Subject: Small indoor camera quadcopter

Hello,

We make radio sets, video goggles and chargers for hobby pilots. Our customers want something to fly at home in winter, so we need a palm-sized quadcopter with ducted rotors, flown through a live camera. We plan 20,000 a year.

It must drop into the nest of our gift box, 110 x 110 x 42 mm, and weigh no more than 45 g ready to fly. Our chargers take one lithium-polymer cell, 3.7 V nominal. Allow 20 W at full throttle at that voltage, and 3.3 minutes of flight at full throttle. It should still climb, not just hover, at nominal voltage.

It flies in dry rooms among furniture and people. Nothing may touch a blade from the side. It will hit walls, and fall 0.7 m onto hard floors.

The picture must span at least 110 degrees and reach our goggles on 5.8 GHz, on any of 40 channels, at no more than 25 mW. Control comes from our 2.4 GHz radios. The pilot must be able to change the video channel and swap the cell by hand, without tools. Setting up is over micro-USB. Worn motors and propellers should be replaceable at home with a small screwdriver.

Our plant presses, turns, moulds, vacuum forms, prints and paints. Regular suppliers cover castings, carbon plate, springs, foam and rubber goods, circuit boards, small motors, cells, radio modules and fasteners.

Please send us a complete design.

Kind regards,
Product manager, flying models

## Design

**What 45 g and 20 W allow**

I aim for 40 g ready to fly, so each rotor carries 10 g in a hover and needs more to climb. The energy is 20 W x 0.055 h = 1.1 Wh. A 300 mAh cell holds 3.7 V x 0.3 Ah = 1.11 Wh, weighs 8.2 g and measures 6.8 x 17 x 36 mm. At 20C it gives 6 A steadily, against an estimated 5.3 A at full throttle on a full cell.

The other load cases are a fall of 0.7 m, a jammed rotor, and the pull of a hand on propellers, plugs and cell.

**Rotor square and camera**

The nest allows 110 mm. I choose 35 mm propellers. With 31 mm ones the ideal hover power would rise by 35/31 - 1, or 13%, and power is what I lack.

The wheelbase follows from the camera, whose board is 11 mm wide. On a 65 mm wheelbase the front ducts leave 9 mm between their walls, so the camera would have to go on top. That adds about 11 mm to a 37.5 mm stack and breaks the 42 mm limit. At 78 mm the gap is 18 mm, and the camera sits low in the nose. The footprint becomes 55.2 + 41.2 = 96.4 mm square.

The cell lies under the middle and the flight board above it. With the cell over the board, a swap would mean taking the canopy off.

**Lift from a 7 mm motor**

Brushless motors would need six switches each, 24 in all. Brushed coreless motors need one transistor each, so I take a bought 7 x 16 mm motor with a 1 mm shaft, its own bronze bushes and no gearing. Four weigh 11 g.

A rotor should lift 10 g at about 22,000 rpm and 0.5 mN m. At 0.7 mN m per ampere that is 0.7 A. Back-EMF of 1.6 V plus 0.7 A x 1.36 ohm makes 2.6 V before friction. The cell at 3.7 V leaves 3.7 - 3.3 A x 0.12 ohm = 3.3 V at the motor.

At full throttle I estimate 57 g of lift on a full cell and 48 g at 3.7 V. This is the thinnest margin in the design. The peak torque is 0.8 mN m.

Steering is by rotor speed alone. The two diagonal pairs turn against each other, so there are two hands of propeller.

**Ducts, blades and the one-piece frame**

A carbon plate with four separate rings would need joints at every ring, and each joint adds weight where walls are hit. I mould ducts, arms, motor sleeves, feet, board posts and cell cage as one piece in PP, which bends rather than cracks. The duct wall is 0.8 mm. The throat radius is 17.7 mm and opens into a bell mouth. At the height of the blade tips the gap is at least 0.5 mm. The blades end level with the lips, so the ducts cover them from the side.

At 20,000 a year a steel mould is justified. I keep it to two plates without slides, so nearly every wall is drafted along the rotor axes, and windows lie over the claws and the lead fingers. Each duct has two 0.8 mm struts and one 3.8 mm arm, which is an open channel for the motor's leads.

Each motor is pressed into a 6.92 mm bore at its foot and between four ribs higher up. I estimate 30 N of grip. The propeller's three crush ribs hold the shaft with about 20 N, so at nominal size a propeller comes off before its motor does. The bore's 0.08 mm of squeeze varies by 0.045 mm and creeps when warm, so it must be set to keep that order at its limits. Those 20 N at 0.5 mm radius carry 10 mN m, against the 0.8 needed.

The propellers are also PP, which fills blades 0.8 mm thick and 0.45 mm at the edges.

**A cell that goes in by hand**

The cage is two hoops, 18 mm wide inside, with 1.5 mm of height for the cell to swell into. A foam pad above presses the cell down with an estimated 10 N. With friction of 0.4 on two faces, 8 N draw it out. That holds an 8.2 g cell to about 100 g of deceleration along the craft. A harder hit on the tail shifts it, such as a 0.7 m fall stopped within 700 / 100 = 7 mm. The cage still needs a catch behind the cell that a finger opens. The pad tips the cell's nose down on its way in, so the front hoop has a 2.2 mm deep scoop that lifts it again.

**Canopy and channel button**

The canopy is a 1 mm ABS shell, injection moulded and held by three screws from below. The video transmitter hangs under its crown. A keyhole-shaped tongue cut into the crown bends 0.55 mm at its pusher to work the channel button. Over 9.1 mm that strains the 1 mm skin by 3 x 1 x 0.55 / (2 x 9.1²) = 1.0%, where ABS stands about 1.5% repeatedly. The slit's square ends must be rounded. A loose button would be one more piece to lose.

**Camera, board and bought parts**

The 130 degree camera is clamped between the frame's bridge and an ABS cradle with two screws. A soft TPE cap covers the lens.

The flight board is 0.8 mm FR4 on four silicone dampers, which keep motor vibration from the gyro. It carries the processor, the motor transistors and a micro-USB socket that faces down beside the cage. The receiver sits on foam tape on the processor. Camera, 25 mW transmitter, receiver, motors, cell, plugs, dampers and screws are bought.

**Leads and aerials**

Motor leads run up beside each foot, along the arm and into 1.25 mm plugs on the board. Clockwise motors have theirs swapped. A clip beside the rear ear squeezes the two power wires and takes their pull, and a peg of the canopy shuts it. The mated cell plugs hang under the tail, clear of the cell's way. The receiver's aerial leaves at the tail. The video whip lies across the craft, so it sends best fore and aft.

**Assembly and repair**

1. Push the cell pad past its claws and the motors into their sleeves.
2. Screw on the camera in its cradle.
3. Set the finished board on its posts, drive four washer-head screws, and plug in motors and camera.
4. Screw the transmitter into the canopy, plug it in on its slack lead, and screw the canopy on.
5. Press on the propellers, backing each motor from below.
6. Slide in the cell, plug it in and push on the cap.

To change a motor, take out the cell, pull the propeller, undo three screws, lift the canopy, unplug the leads and push the motor up.

**Check against the brief**

- Nest 110 x 110 x 42 mm: met, 96.4 x 96.4 x 37.5 mm.
- 45 g: to be checked with the cell's catch and the stronger plugs and leads named below. Without them the mass budget gives 32 g dry + 8 g cell = 40 g.
- 20,000 a year: met, with moulded, cut and bought parts and one circuit board.
- One 3.7 V cell: met.
- 20 W at nominal voltage: missed. By estimate the craft draws less than 5.3 A x 3.7 V = 19.6 W, but the plugs of cell and motors aren't rated for that current. A freshly charged cell gives about 22 W at first.
- 3.3 minutes at full throttle: to be tested. The craft draws 5.3 A on a full cell and about 5.3 A x 48 / 57 = 4.5 A at 3.7 V. At their mean of 4.9 A, 0.055 h takes 0.27 Ah of the 0.3 Ah. The cell then rests near 3.7 V, and 3.7 V - 4.5 A x 0.12 ohm = 3.16 V under load is hardly above the 3.1 V at which the craft lands itself. If a discharge test falls short, it needs a larger cell, whose grams cost climb.
- Climb at nominal voltage: to be tested. The estimate is 48 g of lift for 40 g, to which the same parts add.
- Blades shielded from the side: met. They are open from above and below.
- Walls and 0.7 m falls: to be tested. The cage's lowest edge is 4.65 mm above the floor. Stopping within that means 700 / 4.65 = 150 g, and I estimate that 65 g already bring the cage to the floor, so it will touch. I estimate the braces near PP's yield at that moment. The rest of the energy goes in a shorter, harder stop, for which I assume 500 g on the parts inside. Before release the 0.85 mm braces must be worked out for that stop, and the ducts for a wall hit, which can close the 0.5 mm gap to the blades.
- 110 degrees of view: not shown. If the camera's 130 degrees run corner to corner, a 4:3 picture may be only about 130 x 4/5 = 104 degrees wide and then needs a wider lens. The supplier must say which. In a picture 130 degrees wide the front lips show at the sides.
- 5.8 GHz, 40 channels, 25 mW, and 2.4 GHz control: bands and channels are met by the chosen modules. The supplier must guarantee 25 mW as a maximum, and you must name your radios' protocol for the receiver. Range is to be tested.
- Channel and cell by hand: met for the channel. The cell draws out with about 8 N, but its catch and its stronger plug must open by hand too.
- Micro-USB: met.
- Home repair: met for propellers and for access to the motors. How well a used sleeve grips a new motor is to be tested.

Three trade-offs remain, and the first can't stand. The 1.25 mm plugs of cell and motors carry more than their steady 1 A rating, and at 5.3 A the cell's could melt beside the pouch. The cell needs a plug, socket and leads rated for 6 A, and each motor a pair for 6 / 4 = 1.5 A whose plug still passes through the motor's sleeve, at some cost in room and grams. To be worked out are a cell plug that your chargers take too, its room under the tail, and the room for larger motor sockets on the board. The cell has no protection circuit, because a cut-out would drop the craft. Left plugged in, it drains until it is damaged, so the board still needs a cut-off that acts only when disarmed. With all rotors jammed it gives about 9.5 A, which can burn the windings before the pilot disarms. So the processor reads each motor's current across 0.02 ohm. It stops all four when one takes, for 0.3 s, over two thirds of what its voltage would drive through a winding at rest. At full throttle on a full cell that limit is 2/3 x (4.2 V - 5.3 A x 0.12 ohm) / 1.36 ohm = 1.7 A, and a free rotor takes 1.25 A. That a hard start doesn't trip it is to be tested. A 10 A chip fuse, taped in at the cell's tabs, carries the 9.5 A and opens on a short, which draws about 4.2 V / 0.12 ohm = 35 A. Camera and transmitter give off about 1.2 W under the canopy, so they switch off after a minute disarmed.

The model that follows still lacks the stronger plugs and leads, the cell's catch, the cut-off and the slit's rounded ends. It must not be released until they are in and weight and climb are worked out anew.

design.py (build123d, millimetres) builds the pieces and their assembly, and ends with product, the parts list, where each made piece names the folder of its shop programs. Its other words: bodies: what moves as one, the first standing still; joins: how the copies of a body hold; joints: a tree, each at 0 in the pose drawn; after: joints that move first; holds_by: the pair that keeps a setting, or hand, or load; loose: taken away before the rest moves; flexible: thin and springy; cables: drawn only; order: each copy with the way it comes from, and how far; show: about six seconds of the product at work; comes_out: pulls right out; yearly: how many are made in a year; spec: the ratings, loads, sizes and flows of such a product; drives: what moves each axis; balances: it walks, flies, swims or balances; tolerances: datums, sizes and fits that matter, by piece. Part 1 of 2:

FILE: design.py
"""Ducted micro quadcopter for first-person flying. The nose points to -y, the craft's left is +x."""

import functools
import math
from bisect import bisect

from build123d import *


# ---- Rotor square
WHEELBASE = 78
HALF = WHEELBASE / 2 / math.sqrt(2)
# Each rotor: bearing from the middle, sense seen from above (1: anticlockwise), angle of its first blade
ROTORS = {"front right": (225, 1, 87), "front left": (315, -1, 68), "rear left": (45, 1, 67), "rear right": (135, -1, 1)}
BEARINGS = [bearing for bearing, _, _ in ROTORS.values()]
DRAFT = 1
SHUT_OFF = 3  # draft where steel shuts on steel

# ---- Frame: ducts
BASE_Z, DECK_Z, LIP_Z = 15.8, 18.4, 24.3  # lower edge of the ducts, top of struts and webs, top of the lips
THROAT_R, DUCT_WALL, LIP_R, LIP_EDGE = 17.7, 0.8, 20.6, 0.5
MOUTH_R, FLARE_Z = 20, 19.2  # the bell mouth ends at this radius; the outside flares from this height
STRUT_T, STRUT_ANGLE, STRUT_ROOT = 0.8, 60, 1
STRUT_END, STRUT_END_Z = 0.25, 21.2  # each strut ends in a small rib outside the duct; it runs on up into the flare, where its end would be an undercut
ARM_W, ARM_WALL = 3.8, 0.75
WINDOW_AT, WINDOW_L, LEAD_SLOT = 9, 3, 0.75  # window in the arm, over a finger that keeps the leads in; they slip past its tip
RIB_T, RIB_ANGLE, GUSSET_R = 0.9, 22.5, 22.4
LEDGE_R = 21.6  # a pressed canopy comes down on the gussets' tops
BRACE_ANGLE, CHANNEL_END_R = 25, 1  # a brace slopes from the middle gusset, over the rounded end of the leads' channel, down to a hoop's leg

# ---- Frame: motor sleeves and loop feet
SLEEVE_D, SLEEVE_BORE, SLEEVE_Z = 8.8, 6.92, 10.6
GRIP_D, GRIP_ANGLE, LEAD_IN = 6.86, 24, 1  # the foot grips the can's lower end, and four ribs along the sleeve its middle: about 30 N in all
FOOT_W, FOOT_T, FOOT_R, FOOT_TAPER = 2.2, 1.1, 1.9, 2.5
SEAT_Z, SEAT_W = 2.6, 0.6  # shoulders that the motor stops on

# ---- Frame: centre
HOLE_SQUARE = 26  # the flight board's standard hole square, set as a diamond
POST_AT = HOLE_SQUARE / math.sqrt(2)
POST_D, POST_Z, POST_FLOOR = 3.4, 20.1, 0.75  # blind pilots keep the screws from the cell
COLLAR_D, SPIGOT_D = 4.2, 2.5  # a damper stands on each post's collar; the spigot runs through it, and the screw seats on the spigot
EAR_AT, EAR_Z, EAR_D, EAR_T, EAR_RIM = 24, 21.4, 4.6, 1.5, 0.7  # ears for the canopy's screws
RISER_AT, RISER_W, RISER_LEAN = 21.4, 3, 4
TAB_Y, TAB_W, TAB_Z = 5.5, 3.4, 10  # tabs under the side webs
CLIP_X, CLIP_Z, CLIP_TOP, CLIP_W, CLIP_T, CLIP_SLOT = 3.6, 21.5, 23.7, 3.2, 1.6, 0.8  # the clip squeezes the power lead's two wires, and a peg of the canopy shuts it
BAY_W, BAY_Z, BAY_FRONT, BAY_BACK, BAY_WALL = 18, 7.5, -13.5, 13.5, 0.95  # the cell has 0.5 of room at each side, and 1.5 above to swell into
HOOP_RAMP, HOOP_EDGE = 0.6, 0.3  # length and drop of the bevel on a hoop's edge
# Each hoop: y, width, and length and drop of the ramp on its rear edge. The front one leaves room for a USB plug
FRONT_HOOP = (-8.25, 4.5, 3, 2.2)  # the pad tips the cell's nose down on its way in, and this ramp scoops it up
HOOPS = [FRONT_HOOP, (10.5, 3, HOOP_RAMP, HOOP_EDGE)]
STOP_Z, STOP_GUSSET = 9.5, 30
PAD_Y, POCKET_L, POCKET_Z = 1.5, 11.6, 17.6
CLAW_X, CLAW_W, CLAW_REACH, CLAW_T = 4.5, 5, 0.8, 0.7  # four claws in the pocket bite into the pad, each under a window for the mould's steel
# Self-adhesive foam strip with a ramp on each edge. The cell squeezes it 34%, or 48% when swollen: 10 N press it on the hoops, and 8 N draw it out
PAD_W, PAD_L, PAD_T, PAD_RAMP = 18.5, 11, 5, 2.2
BRIDGE_Y, BRIDGE_T, LUG_X, LUG_D, LUG_Z = -25.3, 2.4, 11.3, 3.6, 18.9
BRIDGE_CORE_X, BRIDGE_CORE_L, BRIDGE_CORE_T = 7.4, 5, 0.9  # the bridge is cored from below where it meets the ducts
GATE_PAD_D = 2.2

# ---- Screws: thread-forming, 1.4 mm; each grips 2 diameters or more and stays 0.5 off its floor
SCREW_D, SCREW_L, SCREW_HEAD, SCREW_HEAD_H = 1.4, 5, 2.7, 1.1
PILOT_D, PILOT_LEAD, CLEAR_D = 1.1, 0.25, 1.7
POST_PILOT_DRAFT = 0.6  # the posts' pilots are 5 diameters deep
WASHER_D, WASHER_T = 4.5, 0.3  # the board's screws have washer heads, 1 wider than its holes

# ---- Canopy: heights above the lips
SPINE = [(-33, -1.3), (-28, 3.9), (-22, 8.2), (-12, 12.1), (-2, 13.2), (10, 10.9), (20, 6.4), (27.5, 1.7)]  # (y, height)
WING = [(7, 11.6), (14, 6.6), (21, 3.3), (27.5, 1.7)]  # (x, height)
NOSE_Y, TAIL_Y, WING_X, NOSE_W = -33, 27.5, 27.5, 12.6
SCALLOP_R, SHOULDER = 20.8, 3.2  # the edge round each duct, and how quickly the skin rises from it
EDGE_Z, RIM_Z, DROOP_Y, NOSE_EDGE_Z = 0.3, -0.4, -26.7, -5.9
SHELL = 1
KEY_Y, KEY_D, KEY_W, KEY_ROOT, KEY_SLIT, KEY_BLEND = 1, 5.6, 3.4, -6.5, 0.5, 1.5  # a finger bends this tongue, and its pusher works the channel button
BOSS_D, PUSHER_D, BUTTON_Y, CLIP_GAP = 3, 1.6, 2.6, 0.3

# ---- Propeller: heights above the hub's lower rim
PROP_D, BLADES, BLADE_T, BLADE_EDGE, CAMBER = 35, 4, 0.8, 0.45, 0.05  # PP, which fills blades too thin for ABS and takes up no water
BLADE_CORNER = 0.7
HUB_Z, HUB_D, HUB_H, HUB_SKIRT, HUB_WALL = 19.4, 7, 9.3, 4, 0.85
TIP_D, TIP_HOLE = 1.7, 0.8
HUB_BOSS_D, HUB_BORE, HUB_POCKET = 2.8, 1.3, 6.2
# Three crush ribs grip the shaft: about 20 N press the hub on or pull it off, and the motor's torque asks 2 N
HUB_RIBS, HUB_RIB_D, HUB_RIB_ANGLE, HUB_RIB_RAMP = 3, 0.92, 30, 0.6
# Along the blade; y and height of the trailing edge; y and height of the leading edge
BLADE = [(1.8, -1.5, 0.7, 2, 4.6), (4, -1.7, 0.7, 3.6, 4.6), (6.2, -1.8, 0.7, 4.3, 4.4), (8.4, -1.9, 0.8, 4.5, 4.1),
         (10.7, -2, 0.9, 4.1, 3.7), (13, -2.1, 1.1, 3.4, 3.2), (15.3, -2.2, 1.3, 2.7, 2.8), (17.7, -2.3, 1.5, 2.1, 2.4)]

# ---- Coreless motor 7 x 16: heights from the can's front face
MOTOR_D, MOTOR_L, CAN_T, SHAFT_D, SHAFT_OUT = 7, 16, 0.3, 1, 5
MOTOR_Z = SEAT_Z + MOTOR_L
HUB_GRIP = MOTOR_Z + SHAFT_OUT - HUB_Z  # the hub stops on the shaft's end, clear of the motor
TUBE_D, TUBE_L, MOTOR_NOSE, BUSH_D, BUSH_L = 2.5, 11, 0.4, 1.9, 1.5
MAGNET_D, MAGNET_L, WINDING_D, WINDING_T, COMMUTATOR_D = 4.9, 9.8, 6, 0.4, 1.6
FLANGE_Z, END_CAP_Z, END_CAP_H = -12.4, -15.7, 2.9
WIRE_D, POWER_WIRE_D = 0.6, 1  # the power leads are 26 AWG, the thickest that a 1.25 mm crimp takes

# ---- Flight board and what stands on it
DAMPER_D, DAMPER_NECK, DAMPER_FLANGE, DAMPER_SQUEEZE = 5, 3.5, 0.7, 0.25
BOARD_T, BOARD_END, BOARD_SCALLOP_R, BOARD_CORNER = 0.8, 21.1, 23.2, 1.5
BOARD_Z = POST_Z + DAMPER_FLANGE
BOARD_TOP = BOARD_Z + BOARD_T
SPIGOT_Z = BOARD_TOP + DAMPER_FLANGE - DAMPER_SQUEEZE
PITCH, SOCKET_H, SOCKET_W, SOCKET_FLOOR, PLUG_H, PIN_HOLE = 1.25, 4.2, 3.2, 1.2, 4, 0.5  # Molex PicoBlade 1.25 mm
SOCKET_BACK = 0.45  # from the row of pins to the middle of the housing
MOTOR_SOCKET_AT, CAMERA_SOCKET_Y, VIDEO_SOCKET_X, USB_X = 11.6, -12.4, 12.4, -13.2
USB_W, USB_T, USB_H = 7.5, 2.5, 5.2  # USB micro-B, upright
USB_LEGS = [(-2.8, 1.075, 1.2), (2.8, 1.075, 1.2), (0, -1.075, 1.6)]  # x, y, length of the slot
POWER_PADS, POWER_HOLE = [(0.8, 13.2), (5.4, 13.2)], 1.15  # plus, minus
RADIO_PADS, RADIO_HOLE = [(-2.4 - 1.27 * k, 13.2) for k in range(3)], 0.65  # 5 V, ground, serial
CHIP_W, CHIP_H, CHIP_SPAN = 7, 1.6, 9  # LQFP-48
TAPE_T, TAPE_R = 1, 0.5
RADIO_W, RADIO_L, MODULE_T = 10, 13, 0.8
RADIO_Z = BOARD_TOP + CHIP_H + TAPE_T
AERIAL_D, AERIAL_LAP, AERIAL_TIP = 0.5, 2, (-7.8, 41, 24)
VIDEO_W, VIDEO_L, VIDEO_Y, VIDEO_Z, VIDEO_HOLES = 15, 14, -1, 29.4, 11.6
WHIP_L, WHIP_D, WHIP_Y, WHIP_DROOP = 12.9, 0.8, -4, 20  # a quarter wave at 5.8 GHz
BUTTON_H, BUTTON_TRAVEL, BUTTON_GAP = 1.6, 0.25, 0.3
BUTTON_Z = VIDEO_Z + MODULE_T + BUTTON_H

# ---- Camera, cradle and cap: y from the bridge, heights from the lens axis
CAMERA_W, CAMERA_BACK, HOLDER_W, HOLDER_D = 11, 3.3, 9, 8
HOLDER_FRONT, LENS_NECK_D, LENS_BACK, LENS_FRONT, LENS_D, GLASS_D = -3.4, 7, -5.6, -9.4, 9.6, 4.8  # M7 lens; its front steps down to the glass in two rings
CRADLE_W, CRADLE_H, CRADLE_FRONT, CRADLE_BACK, CRADLE_WALL, CRADLE_EAR_T = 17.4, 6.6, -2.6, 5.3, 1.2, 1.9
SADDLE_NIP = 0.04  # with the cradle's ears tight on their lugs, bridge and saddles each stand so far into the lens holder
CRADLE_FLOOR = SADDLE_NIP - CAMERA_W / 2  # the floor meets the edge of the camera's board together with the saddles
CAP_D, CAP_L, CAP_WALL, CAP_GRIP, CAP_RIM, CAP_DISH = 11.3, 4.6, 0.8, 0.4, 0.8, 0.4  # soft: it stretches 4% on the lens

# ---- Cell
CELL_W, CELL_L, CELL_T, CELL_HEAD_L, CELL_HEAD_T = 17, 36, 6.8, 3, 4.5
CELL_Y = BAY_FRONT + BAY_WALL / 2 + 0.1 + CELL_L / 2
CELL_OUT = 26  # travel until it is clear of the rear hoop
POWER_X, POWER_Y, POWER_Z, POWER_SOCKET_L = 5, 35, 4.2, 6.7  # the mated plugs hang across under the tail, clear of the cell's way
POWER_BEND, PLUG_OUT = 4, 5  # both leads lie in slack loops, so that fingers can take the plugs and part them

BELOW = (Align.CENTER, Align.CENTER, Align.MAX)
ABOVE = (Align.CENTER, Align.CENTER, Align.MIN)


def slope(degrees):
    return math.tan(math.radians(degrees))


def rotor_place(bearing, z=0):
    """On a rotor's axis, with x pointing away from the middle."""
    return Rot(0, 0, bearing) * Pos(WHEELBASE / 2, 0, z)


ROTOR_PLACES = [rotor_place(bearing) for bearing in BEARINGS]
POSTS = [(POST_AT, 0), (0, POST_AT), (-POST_AT, 0), (0, -POST_AT)]
EARS = [(EAR_AT, 0), (0, EAR_AT), (-EAR_AT, 0)]
LUGS = [(LUG_X, BRIDGE_Y), (-LUG_X, BRIDGE_Y)]
VIDEO_SCREWS = [(VIDEO_HOLES / 2, KEY_Y), (-VIDEO_HOLES / 2, KEY_Y)]
MOTOR_SOCKETS = [Rot(0, 0, bearing) * Pos(MOTOR_SOCKET_AT, 0) * Rot(0, 0, -90) for bearing in BEARINGS]
CAMERA_SOCKET, VIDEO_SOCKET = Pos(0, CAMERA_SOCKET_Y), Pos(VIDEO_SOCKET_X, 0) * Rot(0, 0, 90)
USB_PLACE = Pos(USB_X, 0) * Rot(0, 0, 90) * Rot(0, 180, 0)


def pins(poles):
    return [((k - (poles - 1) / 2) * PITCH, 0) for k in range(poles)]


def tapered(width, length, z0, z1, lean_x=DRAFT, lean_y=DRAFT, at=(0, 0)):
    """A block that is width x length at z1 and narrows toward z0."""
    shrink = 2 * abs(z1 - z0)
    small = Wire.make_rect(width - shrink * slope(lean_x), length - shrink * slope(lean_y), Plane((*at, z0)))
    return Solid.make_loft([small, Wire.make_rect(width, length, Plane((*at, z1)))], ruled=True)


def peg(d, z0, z1, lean=DRAFT):
    """A round post that is d across at z0 and narrows toward z1."""
    return Solid.make_cone(d / 2, d / 2 - abs(z1 - z0) * slope(lean), abs(z1 - z0), Plane((0, 0, z0), z_dir=(0, 0, z1 - z0)))


# ---------------------------------------------------------------- Frame

DUCT_R = THROAT_R + DUCT_WALL
LIP_LOW = LIP_Z - LIP_EDGE
LEAN = (DECK_Z - BASE_Z) * slope(0.6)
CLAWS = [(side * CLAW_X, PAD_Y + end * (POCKET_L - BAY_WALL - CLAW_REACH - 0.3) / 2) for side in (1, -1) for end in (1, -1)]
HOOP_SPREAD = 2 * (DECK_Z - BAY_Z + BAY_WALL) * slope(SHUT_OFF)  # a hoop's legs are so much wider at the deck
RAIL_X = BAY_W / 2 + BAY_WALL / 2 + (DECK_Z - BAY_Z) * slope(0.5)


@functools.cache
def duct_air():
    """The air inside one duct: a bell mouth, the throat and a slight diffuser."""
    with BuildPart() as air:
        with BuildSketch(Plane.XZ):
            with BuildLine():
                Polyline((MOUTH_R, LIP_Z), (0, LIP_Z), (0, BASE_Z), (THROAT_R + LEAN, BASE_Z), (THROAT_R, DECK_Z))
                TangentArc((THROAT_R, DECK_Z), (MOUTH_R, LIP_Z), tangent=(slope(DRAFT), 1))
            make_face()
        revolve()
    return air.part


@functools.cache
def duct_cone():
    """The gussets behind a duct fall from their ledges to the deck along this cone."""
    return Solid.make_cone(GUSSET_R, LEDGE_R, LIP_LOW - DECK_Z, Plane.XY.offset(DECK_Z))


def motor_room():
    """The drafted bore for the motor's can, with its four ribs, its shoulders, and the room for the leads below."""
    r = SLEEVE_BORE / 2
    with BuildPart() as room:
        with BuildSketch(Plane.XZ) as profile:
            Polygon((0, FOOT_T), (r - SEAT_W - 0.1, FOOT_T), (r - SEAT_W, SEAT_Z), (r, SEAT_Z), (r + (DECK_Z - SEAT_Z) * slope(0.55), DECK_Z), (0, DECK_Z), align=None)
            fillet(profile.vertices().group_by(Axis.Y)[0].sort_by(Axis.X)[-1], FOOT_R - FOOT_T)
        revolve()
        with BuildPart(mode=Mode.PRIVATE) as rib:
            with BuildSketch(Plane.XZ):
                Polygon((GRIP_D / 2, SLEEVE_Z), (r + 0.3, SLEEVE_Z), (r + 0.3, DECK_Z - 0.1), (GRIP_D / 2 + (DECK_Z - LEAD_IN - SLEEVE_Z) * slope(0.55), DECK_Z - LEAD_IN), align=None)
            revolve(revolution_arc=GRIP_ANGLE)
        add([Rot(0, 0, 45 + 90 * k - GRIP_ANGLE / 2) * rib.part for k in range(4)], mode=Mode.SUBTRACT)
    return room.part


def foot_band():
    """What is left of the sleeve below its lower rim: the loop foot, square to the arm."""
    return tapered(FOOT_W + 2 * SLEEVE_Z * slope(FOOT_TAPER), 2 * SLEEVE_D, 0, SLEEVE_Z, FOOT_TAPER, 0)


def arm_window():
    return tapered(WINDOW_L, ARM_W - 2 * ARM_WALL, BASE_Z + ARM_WALL, DECK_Z, SHUT_OFF, 0.5, (-WINDOW_AT, 0))


@functools.cache
def rotor_unit():
    """One duct with its two struts, its arm, the motor sleeve and the loop foot."""
    with BuildPart() as sleeve:
        add(peg(SLEEVE_D, DECK_Z, 0, 0.5))
        fillet(sleeve.edges().filter_by(GeomType.CIRCLE).sort_by(Axis.Z)[0], FOOT_R)
        add(foot_band() + Solid.make_cylinder(SLEEVE_D, DECK_Z, Plane.XY.offset(SLEEVE_Z)), mode=Mode.INTERSECT)
    inner, outer = SLEEVE_D / 2 - 0.5, THROAT_R + DUCT_WALL / 2
    with BuildPart() as strut:
        add(tapered(outer - inner, STRUT_T + 0.05, BASE_Z - STRUT_ROOT, DECK_Z, 0, 0.5, ((inner + outer) / 2, 0)))
        with BuildSketch(Plane.XZ):
            Polygon((0, 0), (outer + 1, 0), (outer + 1, BASE_Z), (THROAT_R - 1, BASE_Z), (inner, BASE_Z - STRUT_ROOT), (0, BASE_Z - STRUT_ROOT), align=None)
        extrude(amount=STRUT_T, both=True, mode=Mode.SUBTRACT)
    with BuildPart() as unit:
        with BuildSketch(Plane.XZ):
            with BuildLine():
                Polyline((DUCT_R, FLARE_Z), (DUCT_R - (FLARE_Z - BASE_Z) * slope(0.6), BASE_Z), (0, BASE_Z), (0, LIP_Z), (LIP_R - 0.25, LIP_Z), (LIP_R - 0.02, LIP_Z - 0.2), (LIP_R, LIP_LOW))
                TangentArc((DUCT_R, FLARE_Z), (LIP_R, LIP_LOW), tangent=(slope(DRAFT), 1))
            make_face()
        revolve()
        add([Rot(0, 0, side * STRUT_ANGLE) * tapered(4 * STRUT_END, STRUT_T + 0.2, BASE_Z, STRUT_END_Z, at=(DUCT_R - STRUT_END, 0)) for side in (1, -1)])
        add(duct_air(), mode=Mode.SUBTRACT)
        add(sleeve.part)
        add([Rot(0, 0, side * STRUT_ANGLE) * strut.part for side in (1, -1)])
        add(tapered(outer - inner, ARM_W, BASE_Z, DECK_Z, 0, 0.5, (-(inner + outer) / 2, 0)))
        add(motor_room(), mode=Mode.SUBTRACT)
    return unit.part


def lead_channel():
    """The arm is open below, from the sleeve through the duct's wall."""
    start, end = SLEEVE_D / 2, GUSSET_R - 1
    with BuildPart() as channel:
        add(tapered(end - start, ARM_W - 2 * ARM_WALL, DECK_Z - ARM_WALL, BASE_Z, at=(-(start + end) / 2, 0)))
        fillet(channel.edges().group_by(Axis.Z)[-1].sort_by(Axis.X)[0], CHANNEL_END_R)
    return channel.part


def hoop_floor(width, ramp, drop):
    """All that lies under a hoop's floor, which falls away to both edges."""
    edge, fall = width / 2 + BAY_WALL * slope(SHUT_OFF), 2 * drop
    front, back = HOOP_RAMP - edge, edge - ramp
    with BuildPart() as floor:
        with BuildSketch(Plane.YZ):
            Polygon((front - fall * HOOP_RAMP / HOOP_EDGE, BAY_Z - fall), (back + 2 * ramp, BAY_Z - fall), (back, BAY_Z), (front, BAY_Z), align=None)
        extrude(amount=BAY_W, both=True)
    return floor.part


def hoop_room(y, width, ramp, drop):
    """The room inside a hoop."""
    with BuildPart() as room:
        add(tapered(BAY_W + 2 * (DECK_Z - BAY_Z) * slope(0.5), width + HOOP_SPREAD, BAY_Z - drop, DECK_Z, 0.5, SHUT_OFF))
        add(hoop_floor(width, ramp, drop), mode=Mode.SUBTRACT)
    return Pos(0, y) * room.part


def hoop(y, width, ramp, drop):
    """Two legs and a floor, whose underside follows the ramp."""
    with BuildPart() as band:
        add(tapered(2 * RAIL_X + BAY_WALL, width + HOOP_SPREAD, BAY_Z - BAY_WALL - drop + HOOP_EDGE, DECK_Z, 0.5, SHUT_OFF, (0, y)))
        add([hoop_room(y, width, ramp, drop), Pos(0, y, -BAY_WALL) * hoop_floor(width, ramp, drop)], mode=Mode.SUBTRACT)
    return band.part


def claw_windows():
    return [tapered(CLAW_W + 0.4, CLAW_REACH + 0.4, BASE_Z + CLAW_T, DECK_Z, SHUT_OFF, 1, (x, y)) for x, y in CLAWS]


def pilot(x, y, mouth, end, lean=0):
    """The hole for a thread-forming screw, with its lead-in. A drafted one has its size halfway down."""
    depth = abs(end - mouth)
    flare = (depth - PILOT_LEAD) * slope(lean) / 2
    with BuildPart() as hole:
        with BuildSketch(Plane.XZ):
            Polygon((0, 0), (SCREW_D / 2 + 0.05, 0), (PILOT_D / 2 + flare, PILOT_LEAD), (PILOT_D / 2 - flare, depth), (0, depth), align=None)
        revolve()
    return Plane((x, y, mouth), z_dir=(0, 0, end - mouth)).location * hole.part


def post_pilots():
    return [pilot(x, y, SPIGOT_Z, BASE_Z + POST_FLOOR, POST_PILOT_DRAFT) for x, y in POSTS]


def web_arc():
    """The middle line of a web: it leaves two neighbouring ducts square to their walls. Returns its end and its apex, for the web on +x."""
    turn = math.radians(45 - RIB_ANGLE)
    x, y = HALF - GUSSET_R * math.sin(turn), HALF - GUSSET_R * math.cos(turn)
    return (x, y), (x - y * math.tan(turn / 2), 0)


@functools.cache
def make_frame():
    (end_x, end_y), apex = web_arc()
    rib_start = THROAT_R + DUCT_WALL / 2
    reach = WHEELBASE / 2 - RAIL_X * math.sqrt(2)
    with BuildPart() as gusset:
        add(tapered(GUSSET_R - rib_start, RIB_T + 0.1, BASE_Z, LIP_LOW, 0, 0.5, (-(GUSSET_R + rib_start) / 2, 0)))
        add(duct_cone() + Solid.make_cylinder(GUSSET_R + 1, DECK_Z), mode=Mode.INTERSECT)
        add(duct_air(), mode=Mode.SUBTRACT)
    with BuildPart() as brace:
        add([tapered(reach - LEDGE_R, RIB_T - 0.05, z, DECK_Z, 0, 0.5, (-(reach + LEDGE_R) / 2, 0)) for z in (BAY_Z, LIP_LOW)])
        split(bisect_by=Plane((-reach, 0, DECK_Z), z_dir=(slope(BRACE_ANGLE), 0, -1)))
        split(bisect_by=Plane((-GUSSET_R, 0, BASE_Z), z_dir=(-slope(BRACE_ANGLE), 0, 1)))
    with BuildPart() as web:
        with BuildSketch(Plane.XY.offset(DECK_Z)):
            SlotArc(Edge.make_three_point_arc((end_x, -end_y), apex, (end_x, end_y)), RIB_T)
        extrude(amount=BASE_Z - DECK_Z, taper=0.5)
    with BuildPart() as quarter:
        add(rotor_unit())
        add([Rot(0, 0, k * RIB_ANGLE) * gusset.part for k in (-1, 0, 1)])
        add(brace.part)
        add(lead_channel(), mode=Mode.SUBTRACT)
        finger = ARM_W - 1.5 * ARM_WALL - LEAD_SLOT
        add(tapered(WINDOW_L - 0.3, finger, BASE_Z, BASE_Z + ARM_WALL, SHUT_OFF, 0, (-WINDOW_AT, (finger + ARM_WALL - ARM_W) / 2)))
        add(arm_window(), mode=Mode.SUBTRACT)
    with BuildPart() as bridge:
        add(tapered(2 * LUG_X, BRIDGE_T + 0.1, BASE_Z, LIP_LOW, 0, 0.5, (0, BRIDGE_Y)))
        with Locations(*ROTOR_PLACES[:2]):
            add(duct_air(), mode=Mode.SUBTRACT)
        add([tapered(BRIDGE_CORE_L, BRIDGE_CORE_T, LIP_LOW - DUCT_WALL, BASE_Z, 0.6, 0.6, (side * BRIDGE_CORE_X, BRIDGE_Y)) for side in (1, -1)], mode=Mode.SUBTRACT)
        with Locations((0, BRIDGE_Y)):
            add(peg(GATE_PAD_D, LIP_LOW, LIP_Z, 5))
        with Locations(*LUGS):
            add([peg(LUG_D, DECK_Z, BASE_Z), peg(LUG_D, DECK_Z, LUG_Z)])
        with Locations((0, BRIDGE_Y, BASE_Z - SADDLE_NIP)):
            Cylinder(HOLDER_D / 2, 2 * BRIDGE_T, rotation=(90, 0, 0), mode=Mode.SUBTRACT)
    with BuildPart() as ear:
        add(tapered(EAR_AT - POST_AT, RISER_W, DECK_Z - EAR_T, EAR_Z, 0, DRAFT, ((EAR_AT + POST_AT) / 2, 0)))
        with Locations((EAR_AT, 0)):
            add(peg(EAR_D, EAR_Z, EAR_Z - EAR_T))
        with BuildSketch(Plane.XZ):
            Polygon((POST_AT, DECK_Z), (RISER_AT, DECK_Z), (RISER_AT + (EAR_Z - DECK_Z) * slope(RISER_LEAN), EAR_Z), (POST_AT, EAR_Z), align=None)
            Polygon((RISER_AT + 0.9, BASE_Z), (EAR_AT + 1, BASE_Z), (EAR_AT + 1, EAR_Z - EAR_T), (RISER_AT + 1.05, EAR_Z - EAR_T), align=None)
        extrude(amount=RISER_W, both=True, mode=Mode.SUBTRACT)
        with Locations((EAR_AT, 0)):  # a rim locates the canopy's boss
            add(peg(EAR_D, EAR_Z, EAR_Z + EAR_RIM))
            add(peg(BOSS_D + 0.3, EAR_Z + EAR_RIM, EAR_Z, 6), mode=Mode.SUBTRACT)
            Cylinder(CLEAR_D / 2, 2 * LIP_Z, mode=Mode.SUBTRACT)
    with BuildPart() as clip:  # beside the rear ear
        with BuildSketch(Plane.XZ.offset(-EAR_AT)):
            with Locations((CLIP_X, EAR_Z - EAR_T)):
                Rectangle(CLIP_W, CLIP_TOP - EAR_Z + EAR_T, align=(Align.CENTER, Align.MIN))
            with Locations((CLIP_X, CLIP_Z)):
                Rectangle(CLIP_SLOT, CLIP_TOP, align=(Align.CENTER, Align.MIN), mode=Mode.SUBTRACT)
        extrude(amount=CLIP_T / 2, both=True)
    with BuildPart() as bay:  # two rails, cross bars, the pad's pocket, two hoops, and an end wall with its cheeks and gusset
        between = (PAD_Y - POCKET_L / 2, PAD_Y + POCKET_L / 2)
        for back, z in ((BAY_BACK, BASE_Z), (FRONT_HOOP[0], STOP_Z)):
            add([tapered(BAY_WALL, back - BAY_FRONT + BAY_WALL, z, DECK_Z, 0.5, 0.5, (side * RAIL_X, (BAY_FRONT + back) / 2)) for side in (1, -1)])
        add([tapered(2 * RAIL_X, BAY_WALL, z, DECK_Z, 0, 0.5, (0, y)) for y, z in ((BAY_FRONT, STOP_Z), *[(y, BASE_Z) for y in (*between, BAY_BACK)])])
        add(tapered(2 * RAIL_X, POCKET_L, POCKET_Z, DECK_Z, 0, 0, (0, PAD_Y)))
        add([tapered(CLAW_W, CLAW_REACH + 0.3, BASE_Z, BASE_Z + CLAW_T, SHUT_OFF, SHUT_OFF, (x, y + math.copysign(0.3, y - PAD_Y))) for x, y in CLAWS])
        add(claw_windows(), mode=Mode.SUBTRACT)
        add([tapered(RIB_T, POST_AT - BAY_BACK, BASE_Z, DECK_Z, 0.5, 0, (0, side * (POST_AT + BAY_BACK) / 2)) for side in (1, -1)])
        with BuildPart():
            add(tapered(RIB_T, POST_AT - BAY_BACK, STOP_Z, DECK_Z, 0.5, 0, (0, -(POST_AT + BAY_BACK) / 2)))
            split(bisect_by=Plane((0, BAY_FRONT - BAY_WALL, STOP_Z), z_dir=(0, 1, slope(STOP_GUSSET))))
        add([hoop(*sizes) for sizes in HOOPS])
    with BuildPart() as centre:
        with PolarLocations(0, 4):
            add(web.part)
        add([Rot(0, 0, 90 * k) * ear.part for k in range(len(EARS))])
        add([bay.part, clip.part])
        tab_x, tab_turn = apex[0] + (end_x - apex[0]) * (TAB_Y / end_y) ** 2, RIB_ANGLE * TAB_Y / end_y
        add([Pos(side * tab_x, TAB_Y) * Rot(0, 0, -side * tab_turn) * tapered(RIB_T + 0.3, TAB_W, TAB_Z, DECK_Z, DRAFT, SHUT_OFF) for side in (1, -1)])
        with Locations(*POSTS):
            add([peg(POST_D, DECK_Z, BASE_Z), peg(COLLAR_D, DECK_Z, POST_Z), peg(SPIGOT_D, POST_Z, SPIGOT_Z)])
        add(post_pilots(), mode=Mode.SUBTRACT)
    with BuildPart() as frame:
        add([centre.part, bridge.part, *[place * quarter.part for place in ROTOR_PLACES]])
        add([pilot(x, y, BASE_Z, LUG_Z) for x, y in LUGS], mode=Mode.SUBTRACT)
    return frame.part


# ---------------------------------------------------------------- Canopy

def through(rows):
    """A smooth curve through (place, height) rows, as a function of the place."""
    xs, zs = zip(*rows)
    steps = [b - a for a, b in zip(xs, xs[1:])]
    rates = [(b - a) / h for a, b, h in zip(zs, zs[1:], steps)]
    inner = [(p * k + q * h) / (h + k) for p, q, h, k in zip(rates, rates[1:], steps, steps[1:])]
    slopes = [2 * rates[0] - inner[0], *inner, 2 * rates[-1] - inner[-1]]

    def height(x):
        k = min(max(bisect(xs, x) - 1, 0), len(steps) - 1)
        h, t = steps[k], (x - xs[k]) / steps[k]
        return (1 + 2 * t) * (1 - t) ** 2 * zs[k] + t * (1 - t) ** 2 * h * slopes[k] + t * t * (3 - 2 * t) * zs[k + 1] + t * t * (t - 1) * h * slopes[k + 1]

    return height


spine = through(SPINE)
wing = through([*[(-x, z) for x, z in reversed(WING)], (0, spine(0)), *WING])


def fullness(x, y):
    """Nil on the four scallops, nearly one far from them. Ahead of the front rotors the edges close in to the nose."""
    closing = (HALF - SCALLOP_R - NOSE_W / 2) * (min(0, y + HALF) / (NOSE_Y + HALF)) ** 2
    gaps = [math.hypot(x - side * HALF, max(y, -HALF) - end * HALF) - SCALLOP_R - closing for side in (1, -1) for end in (1, -1)]
    return math.prod(gap / math.hypot(gap, SHOULDER) for gap in gaps)


def skin(x, y):
    """Height of the canopy's outside: the spine and the wings, blended, and drawn down to the scallops."""
    droop = max(0, (y - DROOP_Y - 3) / (NOSE_Y - DROOP_Y - 3))
    edge = EDGE_Z + (NOSE_EDGE_Z - RIM_Z) * droop ** 2
    across = (wing(x) - EDGE_Z) / (wing(0) - EDGE_Z) * fullness(x, y) * fullness(0, 0) / (fullness(x, 0) * fullness(0, y))
    return edge + (spine(y) - edge) * across


def ceiling(x, y):
    """Height of the canopy's inside, one wall under the skin."""
    return skin(x, y) - SHELL * math.hypot(1, (skin(x + 0.05, y) - skin(x - 0.05, y)) * 10, (skin(x, y + 0.05) - skin(x, y - 0.05)) * 10)


@functools.cache
def under(height):
    """All that lies under a surface, fitted through a grid of points across the craft."""
    across, along = range(-29, 30), range(-35, 31)
    sheet = Face.make_surface_from_array_of_points([[(x, y, height(x, y)) for x in across] for y in along], tol=0.01, min_deg=3, max_deg=3)
    return Solid.extrude(sheet, (0, 0, -45))


def under_rim(width):
    """All that lies under the canopy's rim, which is level and falls at the nose."""
    fall = (NOSE_EDGE_Z - RIM_Z) / (DROOP_Y - NOSE_Y)
    with BuildPart() as low:
        with BuildSketch(Plane.YZ):
            Polygon((width, RIM_Z), (DROOP_Y, RIM_Z), (NOSE_Y - 1, NOSE_EDGE_Z + fall), (-width, NOSE_EDGE_Z + fall), (-width, -20), (width, -20), align=None)
        extrude(amount=width, both=True)
    return low.part


@functools.cache
def canopy_outside():
    with BuildPart() as outside:
        with BuildSketch(Plane.XY.offset(-8)):
            Polygon((WING_X, TAIL_Y), (-WING_X, TAIL_Y), (-WING_X, -HALF), (SCALLOP_R - HALF, -HALF), (-NOSE_W / 2, NOSE_Y), (NOSE_W / 2, NOSE_Y), (HALF - SCALLOP_R, -HALF), (WING_X, -HALF), align=None)
            with GridLocations(2 * HALF, 2 * HALF, 2, 2):
                Circle(SCALLOP_R, mode=Mode.SUBTRACT)
        extrude(amount=25)
        add(under_rim(40), mode=Mode.SUBTRACT)
        add(under(skin), mode=Mode.INTERSECT)
    return outside.part


@functools.cache
def canopy_room():
    """The room under the shell: closed at the wing tips, open at nose and tail."""
    return under(ceiling) & tapered(2 * (WING_X - SHELL) + 0.2, TAIL_Y - NOSE_Y + 3.4, 15, -8, DRAFT, SHUT_OFF, (0, (NOSE_Y + TAIL_Y) / 2))


def keyhole(more):
    """The tongue's outline, grown by more: a round head blended into its neck."""
    with BuildSketch() as outline:
        with Locations((0, KEY_Y)):
            Circle(KEY_D / 2 + more)
            Rectangle(KEY_W + 2 * more, KEY_Y - KEY_ROOT, align=(Align.CENTER, Align.MAX))
        fillet(outline.vertices().group_by(Axis.Y)[1], KEY_BLEND - more)
    return outline.sketch


def key_slit():
    with BuildPart() as slit:
        with BuildSketch(Plane.XY.offset(9)):
            add(keyhole(KEY_SLIT))
            add(keyhole(0), mode=Mode.SUBTRACT)
        extrude(amount=6)
    return slit.part


def canopy_bosses():
    """Three bosses for the frame's screws, two for the transmitter's, the tongue's pusher and the peg that shuts the lead's clip. Each ends inside the shell."""
    bosses = []
    for places, d, z, bored in ((EARS, BOSS_D, EAR_Z, True), (VIDEO_SCREWS, BOSS_D, VIDEO_Z + MODULE_T, True),
                                ([(0, BUTTON_Y)], PUSHER_D, BUTTON_Z + BUTTON_GAP, False), ([(CLIP_X, EAR_AT)], PUSHER_D, CLIP_TOP + CLIP_GAP, False)):
        for x, y in places:
            low, top = z - LIP_Z, (skin(x, y) + ceiling(x, y)) / 2
            normal = (skin(x - 0.5, y) - skin(x + 0.5, y), skin(x, y - 0.5) - skin(x, y + 0.5), 1)
            with BuildPart() as boss:
                with Locations((x, y)):
                    add(peg(d, low, top + 2, -0.5))
                split(bisect_by=Plane((x, y, top - 0.1), z_dir=normal), keep=Keep.BOTTOM)
                if bored:
                    add(pilot(x, y, low, ceiling(x, y) - 0.2), mode=Mode.SUBTRACT)
            bosses.append(boss.part)
    return bosses


@functools.cache
def make_canopy():
    with BuildPart() as canopy:
        add(canopy_outside())
        add(key_slit(), mode=Mode.SUBTRACT)
        add(canopy_room(), mode=Mode.SUBTRACT)
        add(canopy_bosses())
    return canopy.part


# ---------------------------------------------------------------- Propellers

def bow(start, middle, end):
    return Edge.make_bezier(start, middle * 2 - (start + end) / 2, end)


def camber_line(row, sense):
    """Trailing edge, middle and leading edge of a blade's section."""
    x, back_y, back_z, front_y, front_z = row
    back, front = Vector(x, sense * back_y, back_z), Vector(x, sense * front_y, front_z)
    return back, (back + front) / 2 + Vector(0, 0, CAMBER * (front - back).length), front


def blade_section(row, sense):
    back, middle, front = camber_line(row, sense)
    steep = (front - back).length / abs(front.Y - back.Y)
    edge, belly = Vector(0, 0, BLADE_EDGE * steep / 2), Vector(0, 0, BLADE_T * steep / 2)
    return Wire([bow(back + edge, middle + belly, front + edge), Edge.make_line(front + edge, front - edge),
                 bow(front - edge, middle - belly, back - edge), Edge.make_line(back - edge, back + edge)])


def hub_pocket():
    """The hub is cored from below, round the boss that grips the shaft."""
    wide, narrow = HUB_D / 2 - HUB_WALL, HUB_BOSS_D / 2
    with BuildPart() as pocket:
        with BuildSketch(Plane.XZ):
            Polygon((narrow - 0.05, 0), (wide, 0), (wide - 0.1, HUB_SKIRT), (narrow + 0.5, HUB_POCKET), (narrow + 0.05, HUB_POCKET), align=None)
        revolve()
    return pocket.part


def hub_bore():
    """The bore with its ribs, which rise from the mouth as a lead-in; a shoulder for the shaft's end, and a vent to the tip."""
    with BuildPart() as rib:
        with BuildSketch(Plane.XZ):
            Polygon((HUB_BORE / 2, 0), (HUB_BORE, 0), (HUB_BORE, HUB_GRIP), (HUB_RIB_D / 2, HUB_GRIP), (HUB_RIB_D / 2, HUB_RIB_RAMP), align=None)
        revolve(revolution_arc=HUB_RIB_ANGLE)
    with BuildPart() as bore:
        with BuildSketch(Plane.XZ):
            Polygon((0, 0), (HUB_BORE / 2, 0), (HUB_BORE / 2, HUB_GRIP - (HUB_BORE - TIP_HOLE) / 2), (TIP_HOLE / 2, HUB_GRIP), (TIP_HOLE / 2, HUB_H), (0, HUB_H), align=None)
        revolve()
        with PolarLocations(0, HUB_RIBS, start_angle=60 - HUB_RIB_ANGLE / 2):
            add(rib.part, mode=Mode.SUBTRACT)
    return bore.part


@functools.cache
def propeller(sense):
    with BuildPart() as blade:
        loft([Face(blade_section(row, sense)) for row in BLADE])
        with BuildSketch() as plan:  # the tip: an arc about the axis, with round corners
            edges = [[(row[0], sense * (row[k] + way * 0.03)) for row in BLADE[-2:]] for k, way in ((1, -1), (3, 1))]
            Polygon(*[(0, -sense * PROP_D / 4), *edges[0], *edges[1][::-1], (0, sense * PROP_D / 4)][::sense], align=None)
            with Locations(Rot(0, 0, 180)):
                Circle(PROP_D / 2, mode=Mode.INTERSECT)
            fillet(plan.vertices().sort_by(Axis.X)[-2:], BLADE_CORNER)
        extrude(amount=HUB_H, mode=Mode.INTERSECT)
    with BuildPart() as prop:
        with BuildSketch(Plane.XZ):
            with BuildLine():
                shoulder, tip = (HUB_D / 2 - HUB_SKIRT * slope(0.5), HUB_SKIRT), (TIP_D / 2, HUB_H)
                Polyline(tip, (0, HUB_H), (0, 0), (HUB_D / 2, 0), shoulder)
                Bezier(shoulder, (HUB_D / 2 - 0.06, HUB_H - 2.6), (HUB_D / 2 - 1, HUB_H - 0.5), tip)
            make_face()
        revolve()
        with PolarLocations(0, BLADES):
            add(blade.part)
        add(hub_pocket(), mode=Mode.SUBTRACT)
        add(hub_bore(), mode=Mode.SUBTRACT)
    return prop.part


def make_propeller_anticlockwise():
    return propeller(1)


def make_propeller_clockwise():
    return propeller(-1)


# ---------------------------------------------------------------- Camera cradle, lens cap, pad

def cradle_rooms():
    """A pocket for the camera's board and holder, a core between the two saddles, and the saddles' seat."""
    width = CRADLE_W - 2 * CRADLE_WALL
    rooms = [tapered(width, back - front, CRADLE_FLOOR, 0, at=(0, (front + back) / 2)) for front, back in ((BRIDGE_T / 2, CRADLE_BACK - CRADLE_WALL), (CRADLE_FRONT + CRADLE_WALL, BRIDGE_T / 2 - CRADLE_WALL))]
    seat = Solid.make_cylinder(HOLDER_D / 2, BRIDGE_T - CRADLE_FRONT + 1, Plane((0, CRADLE_FRONT - 1, SADDLE_NIP), z_dir=(0, 1, 0)))
    return [*rooms, seat & tapered(CRADLE_W, 2 * (0.5 - CRADLE_FRONT), -CRADLE_H, 0, lean_y=SHUT_OFF + 2)]


@functools.cache
def make_camera_cradle():
    with BuildPart() as cradle:
        add(tapered(CRADLE_W, CRADLE_BACK - CRADLE_FRONT, -CRADLE_H, 0, at=(0, (CRADLE_BACK + CRADLE_FRONT) / 2)))
        fillet(cradle.edges().group_by(Axis.Z)[0].filter_by(Axis.Y), CRADLE_WALL)
        with BuildSketch():
            RectangleRounded(2 * LUG_X + LUG_D + 0.4, LUG_D + 0.4, CRADLE_WALL)
        extrude(amount=-CRADLE_EAR_T, taper=DRAFT)
        add(cradle_rooms(), mode=Mode.SUBTRACT)
        with GridLocations(2 * LUG_X, 0, 2, 1):
            Cylinder(CLEAR_D / 2, 2 * CRADLE_H, mode=Mode.SUBTRACT)
    return cradle.part


@functools.cache
def make_lens_cap():
    """Its mouth lies on z = 0."""
    bore, depth, front = (LENS_D - CAP_GRIP) / 2, CAP_L - CAP_DISH - CAP_WALL, CAP_D / 2 - CAP_L * slope(DRAFT)
    with BuildPart() as cap:
        with BuildSketch(Plane.XZ) as profile:
            Polygon((0, depth), (bore, depth), (bore, 0.6), (bore + 0.35, 0), (CAP_D / 2, 0), (front, CAP_L), (front - CAP_RIM, CAP_L),
                    (front - CAP_RIM - 0.2, CAP_L - CAP_DISH), (0, CAP_L - CAP_DISH), align=None)
            fillet(profile.vertices().group_by(Axis.Y)[-1].sort_by(Axis.X)[-1], 0.5)
        revolve()
    return cap.part


def make_receiver_pad():
    with BuildPart() as foam:
        with BuildSketch():
            RectangleRounded(CHIP_W, CHIP_W, TAPE_R)
        extrude(amount=TAPE_T)
    return foam.part


def cell_pad_section():
    """Corners of the strip's section; its adhesive face is on top."""
    return [(PAD_L / 2, PAD_T), (-PAD_L / 2, PAD_T), (-PAD_L / 2, PAD_RAMP), (PAD_RAMP - PAD_L / 2, 0), (PAD_L / 2 - PAD_RAMP, 0), (PAD_L / 2, PAD_RAMP)]


def make_cell_pad():
    with BuildPart() as foam:
        with BuildSketch(Plane.YZ):
            Polygon(*cell_pad_section(), align=None)
        extrude(amount=PAD_W / 2, both=True)
    return foam.part


# ---------------------------------------------------------------- Flight board

@functools.cache
def board_outline():
    with BuildSketch() as outline:
        Rectangle(2 * BOARD_END, 2 * BOARD_END)
        with GridLocations(2 * HALF, 2 * HALF, 2, 2):
            Circle(BOARD_SCALLOP_R, mode=Mode.SUBTRACT)
        fillet(outline.vertices(), BOARD_CORNER)
    return outline.sketch


def make_flight_board():
    with BuildPart() as board:
        with BuildSketch():
            add(board_outline())
            with Locations(*POSTS):
                Circle(DAMPER_NECK / 2, mode=Mode.SUBTRACT)
            for places, poles in ((MOTOR_SOCKETS, 2), ([CAMERA_SOCKET, VIDEO_SOCKET], 3)):
                with Locations(*places), Locations(*pins(poles)):
                    Circle(PIN_HOLE / 2, mode=Mode.SUBTRACT)
            for places, d in ((POWER_PADS, POWER_HOLE), (RADIO_PADS, RADIO_HOLE)):
                with Locations(*places):
                    Circle(d / 2, mode=Mode.SUBTRACT)
            for x, y, length in USB_LEGS:
                with Locations(tuple((USB_PLACE * Pos(x, y)).position)[:2]):
                    SlotOverall(length, PIN_HOLE, rotation=90, mode=Mode.SUBTRACT)
        extrude(amount=BOARD_T)
    return board.part


# ---------------------------------------------------------------- Bought: motor

def ring(outer, inner, z0, z1):
    with BuildPart() as piece:
        with BuildSketch(Plane.XY.offset(z0)):
            Circle(outer / 2)
            Circle(inner / 2, mode=Mode.SUBTRACT)
        extrude(amount=z1 - z0)
    return piece.part


def make_motor_can():
    with BuildPart() as can:
        Cylinder(MOTOR_D / 2, MOTOR_L, align=BELOW)
        fillet(can.edges().group_by(Axis.Z)[-1], 0.4)
        with Locations((0, 0, -0.4)):
            Cylinder(MOTOR_D / 2 - CAN_T, MOTOR_L, align=BELOW, mode=Mode.SUBTRACT)
        add(ring(TUBE_D, SHAFT_D, -TUBE_L, MOTOR_NOSE))
        Cylinder(BUSH_D / 2, 2 * MOTOR_L, mode=Mode.SUBTRACT)
        with Locations((0, 0, -MOTOR_L)):
            Box(MOTOR_D + 1, 0.7, 1.2, mode=Mode.SUBTRACT)  # crimp notches
    return can.part


def make_motor_magnet():
    return ring(MAGNET_D, TUBE_D, 0.2 - TUBE_L, 0.2 - TUBE_L + MAGNET_L)


def make_motor_bush():
    return ring(BUSH_D, SHAFT_D + 0.03, -BUSH_L, 0)


def make_motor_shaft():
    with BuildPart() as shaft:
        with Locations((0, 0, SHAFT_OUT)):
            Cylinder(SHAFT_D / 2, SHAFT_OUT - END_CAP_Z - 1, align=BELOW)
        chamfer(shaft.edges().group_by(Axis.Z)[-1], 0.1)
    return shaft.part


def make_motor_winding():
    """The cup winding on its flange, with the commutator."""
    with BuildPart() as winding:
        add(ring(WINDING_D, WINDING_D - 2 * WINDING_T, FLANGE_Z, -1.2))
        add(ring(WINDING_D, SHAFT_D, FLANGE_Z, FLANGE_Z + 0.9))
        add(ring(COMMUTATOR_D, SHAFT_D, FLANGE_Z - 1.9, FLANGE_Z))
        add(ring(COMMUTATOR_D, SHAFT_D, FLANGE_Z, -TUBE_L - 0.05))  # thrust collar
    return winding.part


def make_motor_end_cap():
    with BuildPart() as cap:
        with Locations((0, 0, END_CAP_Z)):
            Cylinder(MOTOR_D / 2 - CAN_T, END_CAP_H, align=ABOVE)
        with Locations((0, 0, END_CAP_Z + 0.9)):
            Cylinder(MOTOR_D / 2 - CAN_T - 0.7, END_CAP_H, align=ABOVE, mode=Mode.SUBTRACT)
    return cap.part


def make_motor_brush():
    with BuildPart() as brush:
        with Locations((-0.4, COMMUTATOR_D / 2 + 0.07, FLANGE_Z - 1.2)):
            Box(2.8, 0.1, 0.8)
        with Locations((-1.6, COMMUTATOR_D / 2 + 0.17, END_CAP_Z + 0.9)):
            Box(0.6, 0.3, 1.6, align=ABOVE)
    return brush.part


# ---------------------------------------------------------------- Bought: electrics and fasteners

def make_screw():
    with BuildPart() as screw:
        with BuildSketch(Plane.XZ) as profile:
            Polygon((0, -SCREW_L), (0.4, -SCREW_L), (SCREW_D / 2, 0.4 - SCREW_L), (SCREW_D / 2, 0), (SCREW_HEAD / 2, 0), (SCREW_HEAD / 2, SCREW_HEAD_H), (0, SCREW_HEAD_H), align=None)
            fillet(profile.vertices().group_by(Axis.Y)[-1].sort_by(Axis.X)[-1], 0.5)
        revolve()
        with Locations((0, 0, SCREW_HEAD_H)):
            Box(1.5, 0.35, 1.2, mode=Mode.SUBTRACT)
            Box(0.35, 1.5, 1.2, mode=Mode.SUBTRACT)
    return screw.part


def make_board_screw():
    with BuildPart() as screw:
        add(make_screw())
        Cylinder(WASHER_D / 2, WASHER_T, align=ABOVE)
    return screw.part


def make_damper():
    with BuildPart() as damper:
        add(ring(DAMPER_D, SPIGOT_D, -DAMPER_FLANGE, BOARD_T + DAMPER_FLANGE))
        chamfer(damper.edges().filter_by(GeomType.CIRCLE).group_by(SortBy.RADIUS)[-1], 0.3)
        add(ring(DAMPER_D + 1, DAMPER_NECK, 0, BOARD_T), mode=Mode.SUBTRACT)
    return damper.part


def tongue(poles):
    """Section of a 1.25 mm plug, with the ribs that key it."""
    with BuildSketch() as section:
        with Locations((0, SOCKET_BACK - 0.2)):
            Rectangle(poles * PITCH + 0.8, SOCKET_W - 1.2)
            with Locations((0, SOCKET_W / 2 - 0.5)), GridLocations(poles * PITCH + 0.3, 0, 2, 1):
                Rectangle(0.5, 0.4)
    return section.sketch


def socket(poles, height=SOCKET_H, tails=True):
    with BuildPart() as housing:
        with Locations((0, SOCKET_BACK)):
            Box(poles * PITCH + 1.75, SOCKET_W, height, align=ABOVE)
        extrude(Pos(0, 0, height) * tongue(poles), amount=SOCKET_FLOOR - SOCKET_H, mode=Mode.SUBTRACT)
        with Locations((0, 0, height - 1)), Locations(*pins(poles)):
            Cylinder(0.2, height - 1 + tails * (BOARD_T + 0.7), align=BELOW)
    return housing.part


def plug(poles):
    """It stands on the floor of its socket."""
    depth = SOCKET_H - SOCKET_FLOOR
    with BuildPart() as housing:
        extrude(tongue(poles), amount=depth)
        with Locations((0, SOCKET_BACK - 0.2, depth)):
            Box(poles * PITCH + 1.75, SOCKET_W - 0.6, PLUG_H - depth, align=ABOVE)
        with Locations(*pins(poles)):
            Cylinder(0.2, depth - 0.8, align=ABOVE, mode=Mode.SUBTRACT)
    return housing.part


def make_motor_socket():
    return socket(2)


def make_motor_plug():
    return plug(2)


def make_video_socket():
    return socket(3)


def make_video_plug():
    return plug(3)


def make_power_socket():
    return socket(2, POWER_SOCKET_L, tails=False)


def make_cell_plug():
    return plug(2)


def make_usb_socket():
    with BuildPart() as usb:
        with BuildSketch() as shell:
            Rectangle(USB_W, USB_T)
            chamfer(shell.vertices().group_by(Axis.Y)[0], 0.9)
        extrude(amount=USB_H)
        with BuildSketch(Plane.XY.offset(USB_H)) as mouth:
            Rectangle(6.9, 1.85)
            chamfer(mouth.vertices().group_by(Axis.Y)[0], 0.75)
            with Locations((0, 0.35)):
                Rectangle(5, 0.6, mode=Mode.SUBTRACT)
        extrude(amount=-3.5, mode=Mode.SUBTRACT)
        for x, y, length in USB_LEGS:
            with Locations((x, y, 0.5)):
                Box(length - 0.5, 0.25, BOARD_T + 0.7, align=BELOW)
    return usb.part

def make_processor():
    with BuildPart() as chip:
        with Locations((0, 0, 0.1)):
            Box(CHIP_W, CHIP_W, CHIP_H - 0.1, align=ABOVE)
        with PolarLocations((CHIP_W + CHIP_SPAN) / 4 - 0.1, 4), GridLocations(0, 0.5, 1, 12):
            Box((CHIP_SPAN - CHIP_W) / 2 + 0.2, 0.22, 0.3, align=ABOVE)
    return chip.part


def make_receiver():
    with BuildPart() as module:
        Box(RADIO_W, RADIO_L, MODULE_T, align=ABOVE)
        for x, y, width, length, height in ((-1.5, 2.5, 4, 4, 0.9), (1.8, -3, 4, 4, 0.9), (3, 3, 2, 2.5, 0.7)):  # radio, decoder, crystal
            with Locations((x, y, MODULE_T)):
                Box(width, length, height, align=ABOVE)
    return module.part


def make_receiver_aerial():
    """A quarter-wave wire for 2.4 GHz, soldered to its pad and led out at the tail. Its origin is the receiver's."""
    root = Vector(-RADIO_W / 2 + 0.6, RADIO_L / 2 - AERIAL_LAP, MODULE_T + AERIAL_D / 2 - 0.03)
    edge = root + Vector(0, AERIAL_LAP, 0)
    x, y, z = AERIAL_TIP
    with BuildPart() as aerial:
        with BuildLine() as line:
            Line(root, edge)
            Spline(edge, (-5.4, TAIL_Y - 1, 23.2 - RADIO_Z), (x, y, z - RADIO_Z), tangents=[(0, 1, 0), (-0.2, 1, 0.1)])
        with BuildSketch(Plane(root, z_dir=(0, 1, 0))):
            Circle(AERIAL_D / 2)
        sweep(path=line.line)
    return aerial.part


def make_video_transmitter():
    with BuildPart() as module:
        with BuildSketch() as outline:
            with Locations((0, VIDEO_Y)):
                Rectangle(VIDEO_W, VIDEO_L)
            chamfer(outline.vertices(), 2)
            with Locations(*VIDEO_SCREWS):
                Circle(CLEAR_D / 2, mode=Mode.SUBTRACT)
        extrude(amount=MODULE_T)
        with Locations((0, VIDEO_Y)):
            Box(7.5, 10, 1.6, align=BELOW)  # shield over the radio
        with Locations((0, -4.5, MODULE_T)):
            Box(4, 3, 0.9, align=ABOVE)  # channel controller
        with Locations((0, BUTTON_Y, MODULE_T)):
            Box(3, 2.6, BUTTON_H - 0.5, align=ABOVE)  # switch body
        with Locations((0, BUTTON_Y, MODULE_T + 0.3)):
            Cylinder(0.8, BUTTON_H, align=ABOVE, mode=Mode.SUBTRACT)
    return module.part


def make_channel_button():
    with BuildPart() as button:
        Cylinder(0.75, BUTTON_H - 0.3 - BUTTON_TRAVEL, align=BELOW)
    return button.part


def make_video_aerial():
    """A quarter-wave whip that works against the transmitter's ground plane. It lies across the craft, under the right wing, so it sends best fore and aft."""
    with BuildPart() as aerial:
        with BuildSketch(Plane((-VIDEO_W / 2, WHIP_Y, MODULE_T / 2), z_dir=(-1, 0, -slope(WHIP_DROOP)))):
            Circle(WHIP_D / 2)
        extrude(amount=WHIP_L)
        split(bisect_by=Plane.YZ.offset(-VIDEO_W / 2), keep=Keep.BOTTOM)
    return aerial.part


def make_camera():
    """Sensor board and lens holder; the lens looks along -y."""
    with BuildPart() as camera:
        with BuildSketch(Plane.XZ.offset(-CAMERA_BACK)):
            RectangleRounded(CAMERA_W, CAMERA_W, 0.6)
        extrude(amount=MODULE_T)
        with BuildSketch(Plane.XZ.offset(-CAMERA_BACK)):
            with Locations((-2, -1.5), (2.4, -1.5)):
                Rectangle(3, 4)
        extrude(amount=-0.6)
        with BuildSketch(Plane.XZ.offset(MODULE_T - CAMERA_BACK)):
            RectangleRounded(HOLDER_W, HOLDER_W, 0.6)
        extrude(amount=CAMERA_BACK - MODULE_T - BRIDGE_T / 2 - 0.08)
        with BuildSketch(Plane.XZ.offset(-BRIDGE_T / 2 - 0.1)):
            Circle(HOLDER_D / 2)
        extrude(amount=BRIDGE_T / 2 + 0.1 - HOLDER_FRONT)
        with BuildSketch(Plane.XZ.offset(-BRIDGE_T / 2)):
            Circle(LENS_NECK_D / 2)
        extrude(amount=2 * BRIDGE_T, mode=Mode.SUBTRACT)
    return camera.part


def make_lens_barrel():
    with BuildPart() as barrel:
        with BuildSketch():
            Polygon((1.5, 0), (LENS_NECK_D / 2, 0), (LENS_NECK_D / 2, LENS_BACK), (LENS_D / 2, LENS_BACK), (LENS_D / 2, LENS_FRONT + 0.3), (LENS_D / 2 - 0.3, LENS_FRONT),
                    (3.9, LENS_FRONT), (3.8, LENS_FRONT + 0.3), (3.2, LENS_FRONT + 0.3), (3.1, LENS_FRONT + 0.6), (GLASS_D / 2, LENS_FRONT + 0.6),
                    (GLASS_D / 2, LENS_FRONT + 1.6), (1.5, LENS_FRONT + 1.6), align=None)
        revolve(axis=Axis.Y)
    return barrel.part


def make_lens_glass():
    with BuildPart() as glass:
        with BuildSketch():
            with BuildLine():
                Polyline((0, LENS_FRONT + 0.1), (0, LENS_FRONT + 1.6), (GLASS_D / 2, LENS_FRONT + 1.6), (GLASS_D / 2, LENS_FRONT + 0.8))
                TangentArc((0, LENS_FRONT + 0.1), (GLASS_D / 2, LENS_FRONT + 0.8), tangent=(1, 0))
            make_face()
        revolve(axis=Axis.Y)
    return glass.part


def make_cell():
    """The pouch, and its tabs and fuse taped over at the lead's end."""
    with BuildPart() as cell:
        with Locations((0, -CELL_HEAD_L / 2)):
            Box(CELL_W, CELL_L - CELL_HEAD_L, CELL_T, align=ABOVE)
        fillet(cell.edges().filter_by(Axis.Y), 1.5)
        fillet(cell.faces().filter_by(Axis.Y).edges(), 1.2)
        with Locations((0, CELL_L / 2 - CELL_HEAD_L, 0.3)):
            Box(CELL_W - 3, 2 * CELL_HEAD_L, CELL_HEAD_T, align=ABOVE)
    return cell.part


# ---------------------------------------------------------------- Assembly

MOTORS = [rotor_place(bearing, MOTOR_Z) for bearing in BEARINGS]
PROPS = {name: Pos(rotor_place(bearing, HUB_Z).position) * Rot(0, 0, angle) for name, (bearing, _, angle) in ROTORS.items()}
ON_BOARD, ON_LENS, ON_VIDEO = Pos(0, 0, BOARD_TOP), Pos(0, BRIDGE_Y, BASE_Z), Pos(0, 0, VIDEO_Z)
IN_SOCKET, UPSIDE_DOWN = Pos(0, 0, SOCKET_FLOOR), Rot(180, 0, 0)
CAP_Y = BRIDGE_Y + LENS_FRONT + CAP_L - CAP_DISH - CAP_WALL
POWER_PLACE = Plane((POWER_X, POWER_Y, POWER_Z), x_dir=(0, -1, 0), z_dir=(-1, 0, 0)).location
CELL_PLUG_PLACE = POWER_PLACE * Pos(0, 0, POWER_SOCKET_L - SOCKET_H) * IN_SOCKET

if __name__ == "__main__":
    can, magnet, bush, shaft = make_motor_can(), make_motor_magnet(), make_motor_bush(), make_motor_shaft()
    winding, end_cap, brush = make_motor_winding(), make_motor_end_cap(), make_motor_brush()
    screw, board_screw, damper = make_screw(), make_board_screw(), make_damper()
    motor_socket, motor_plug, video_socket, video_plug = make_motor_socket(), make_motor_plug(), make_video_socket(), make_video_plug()
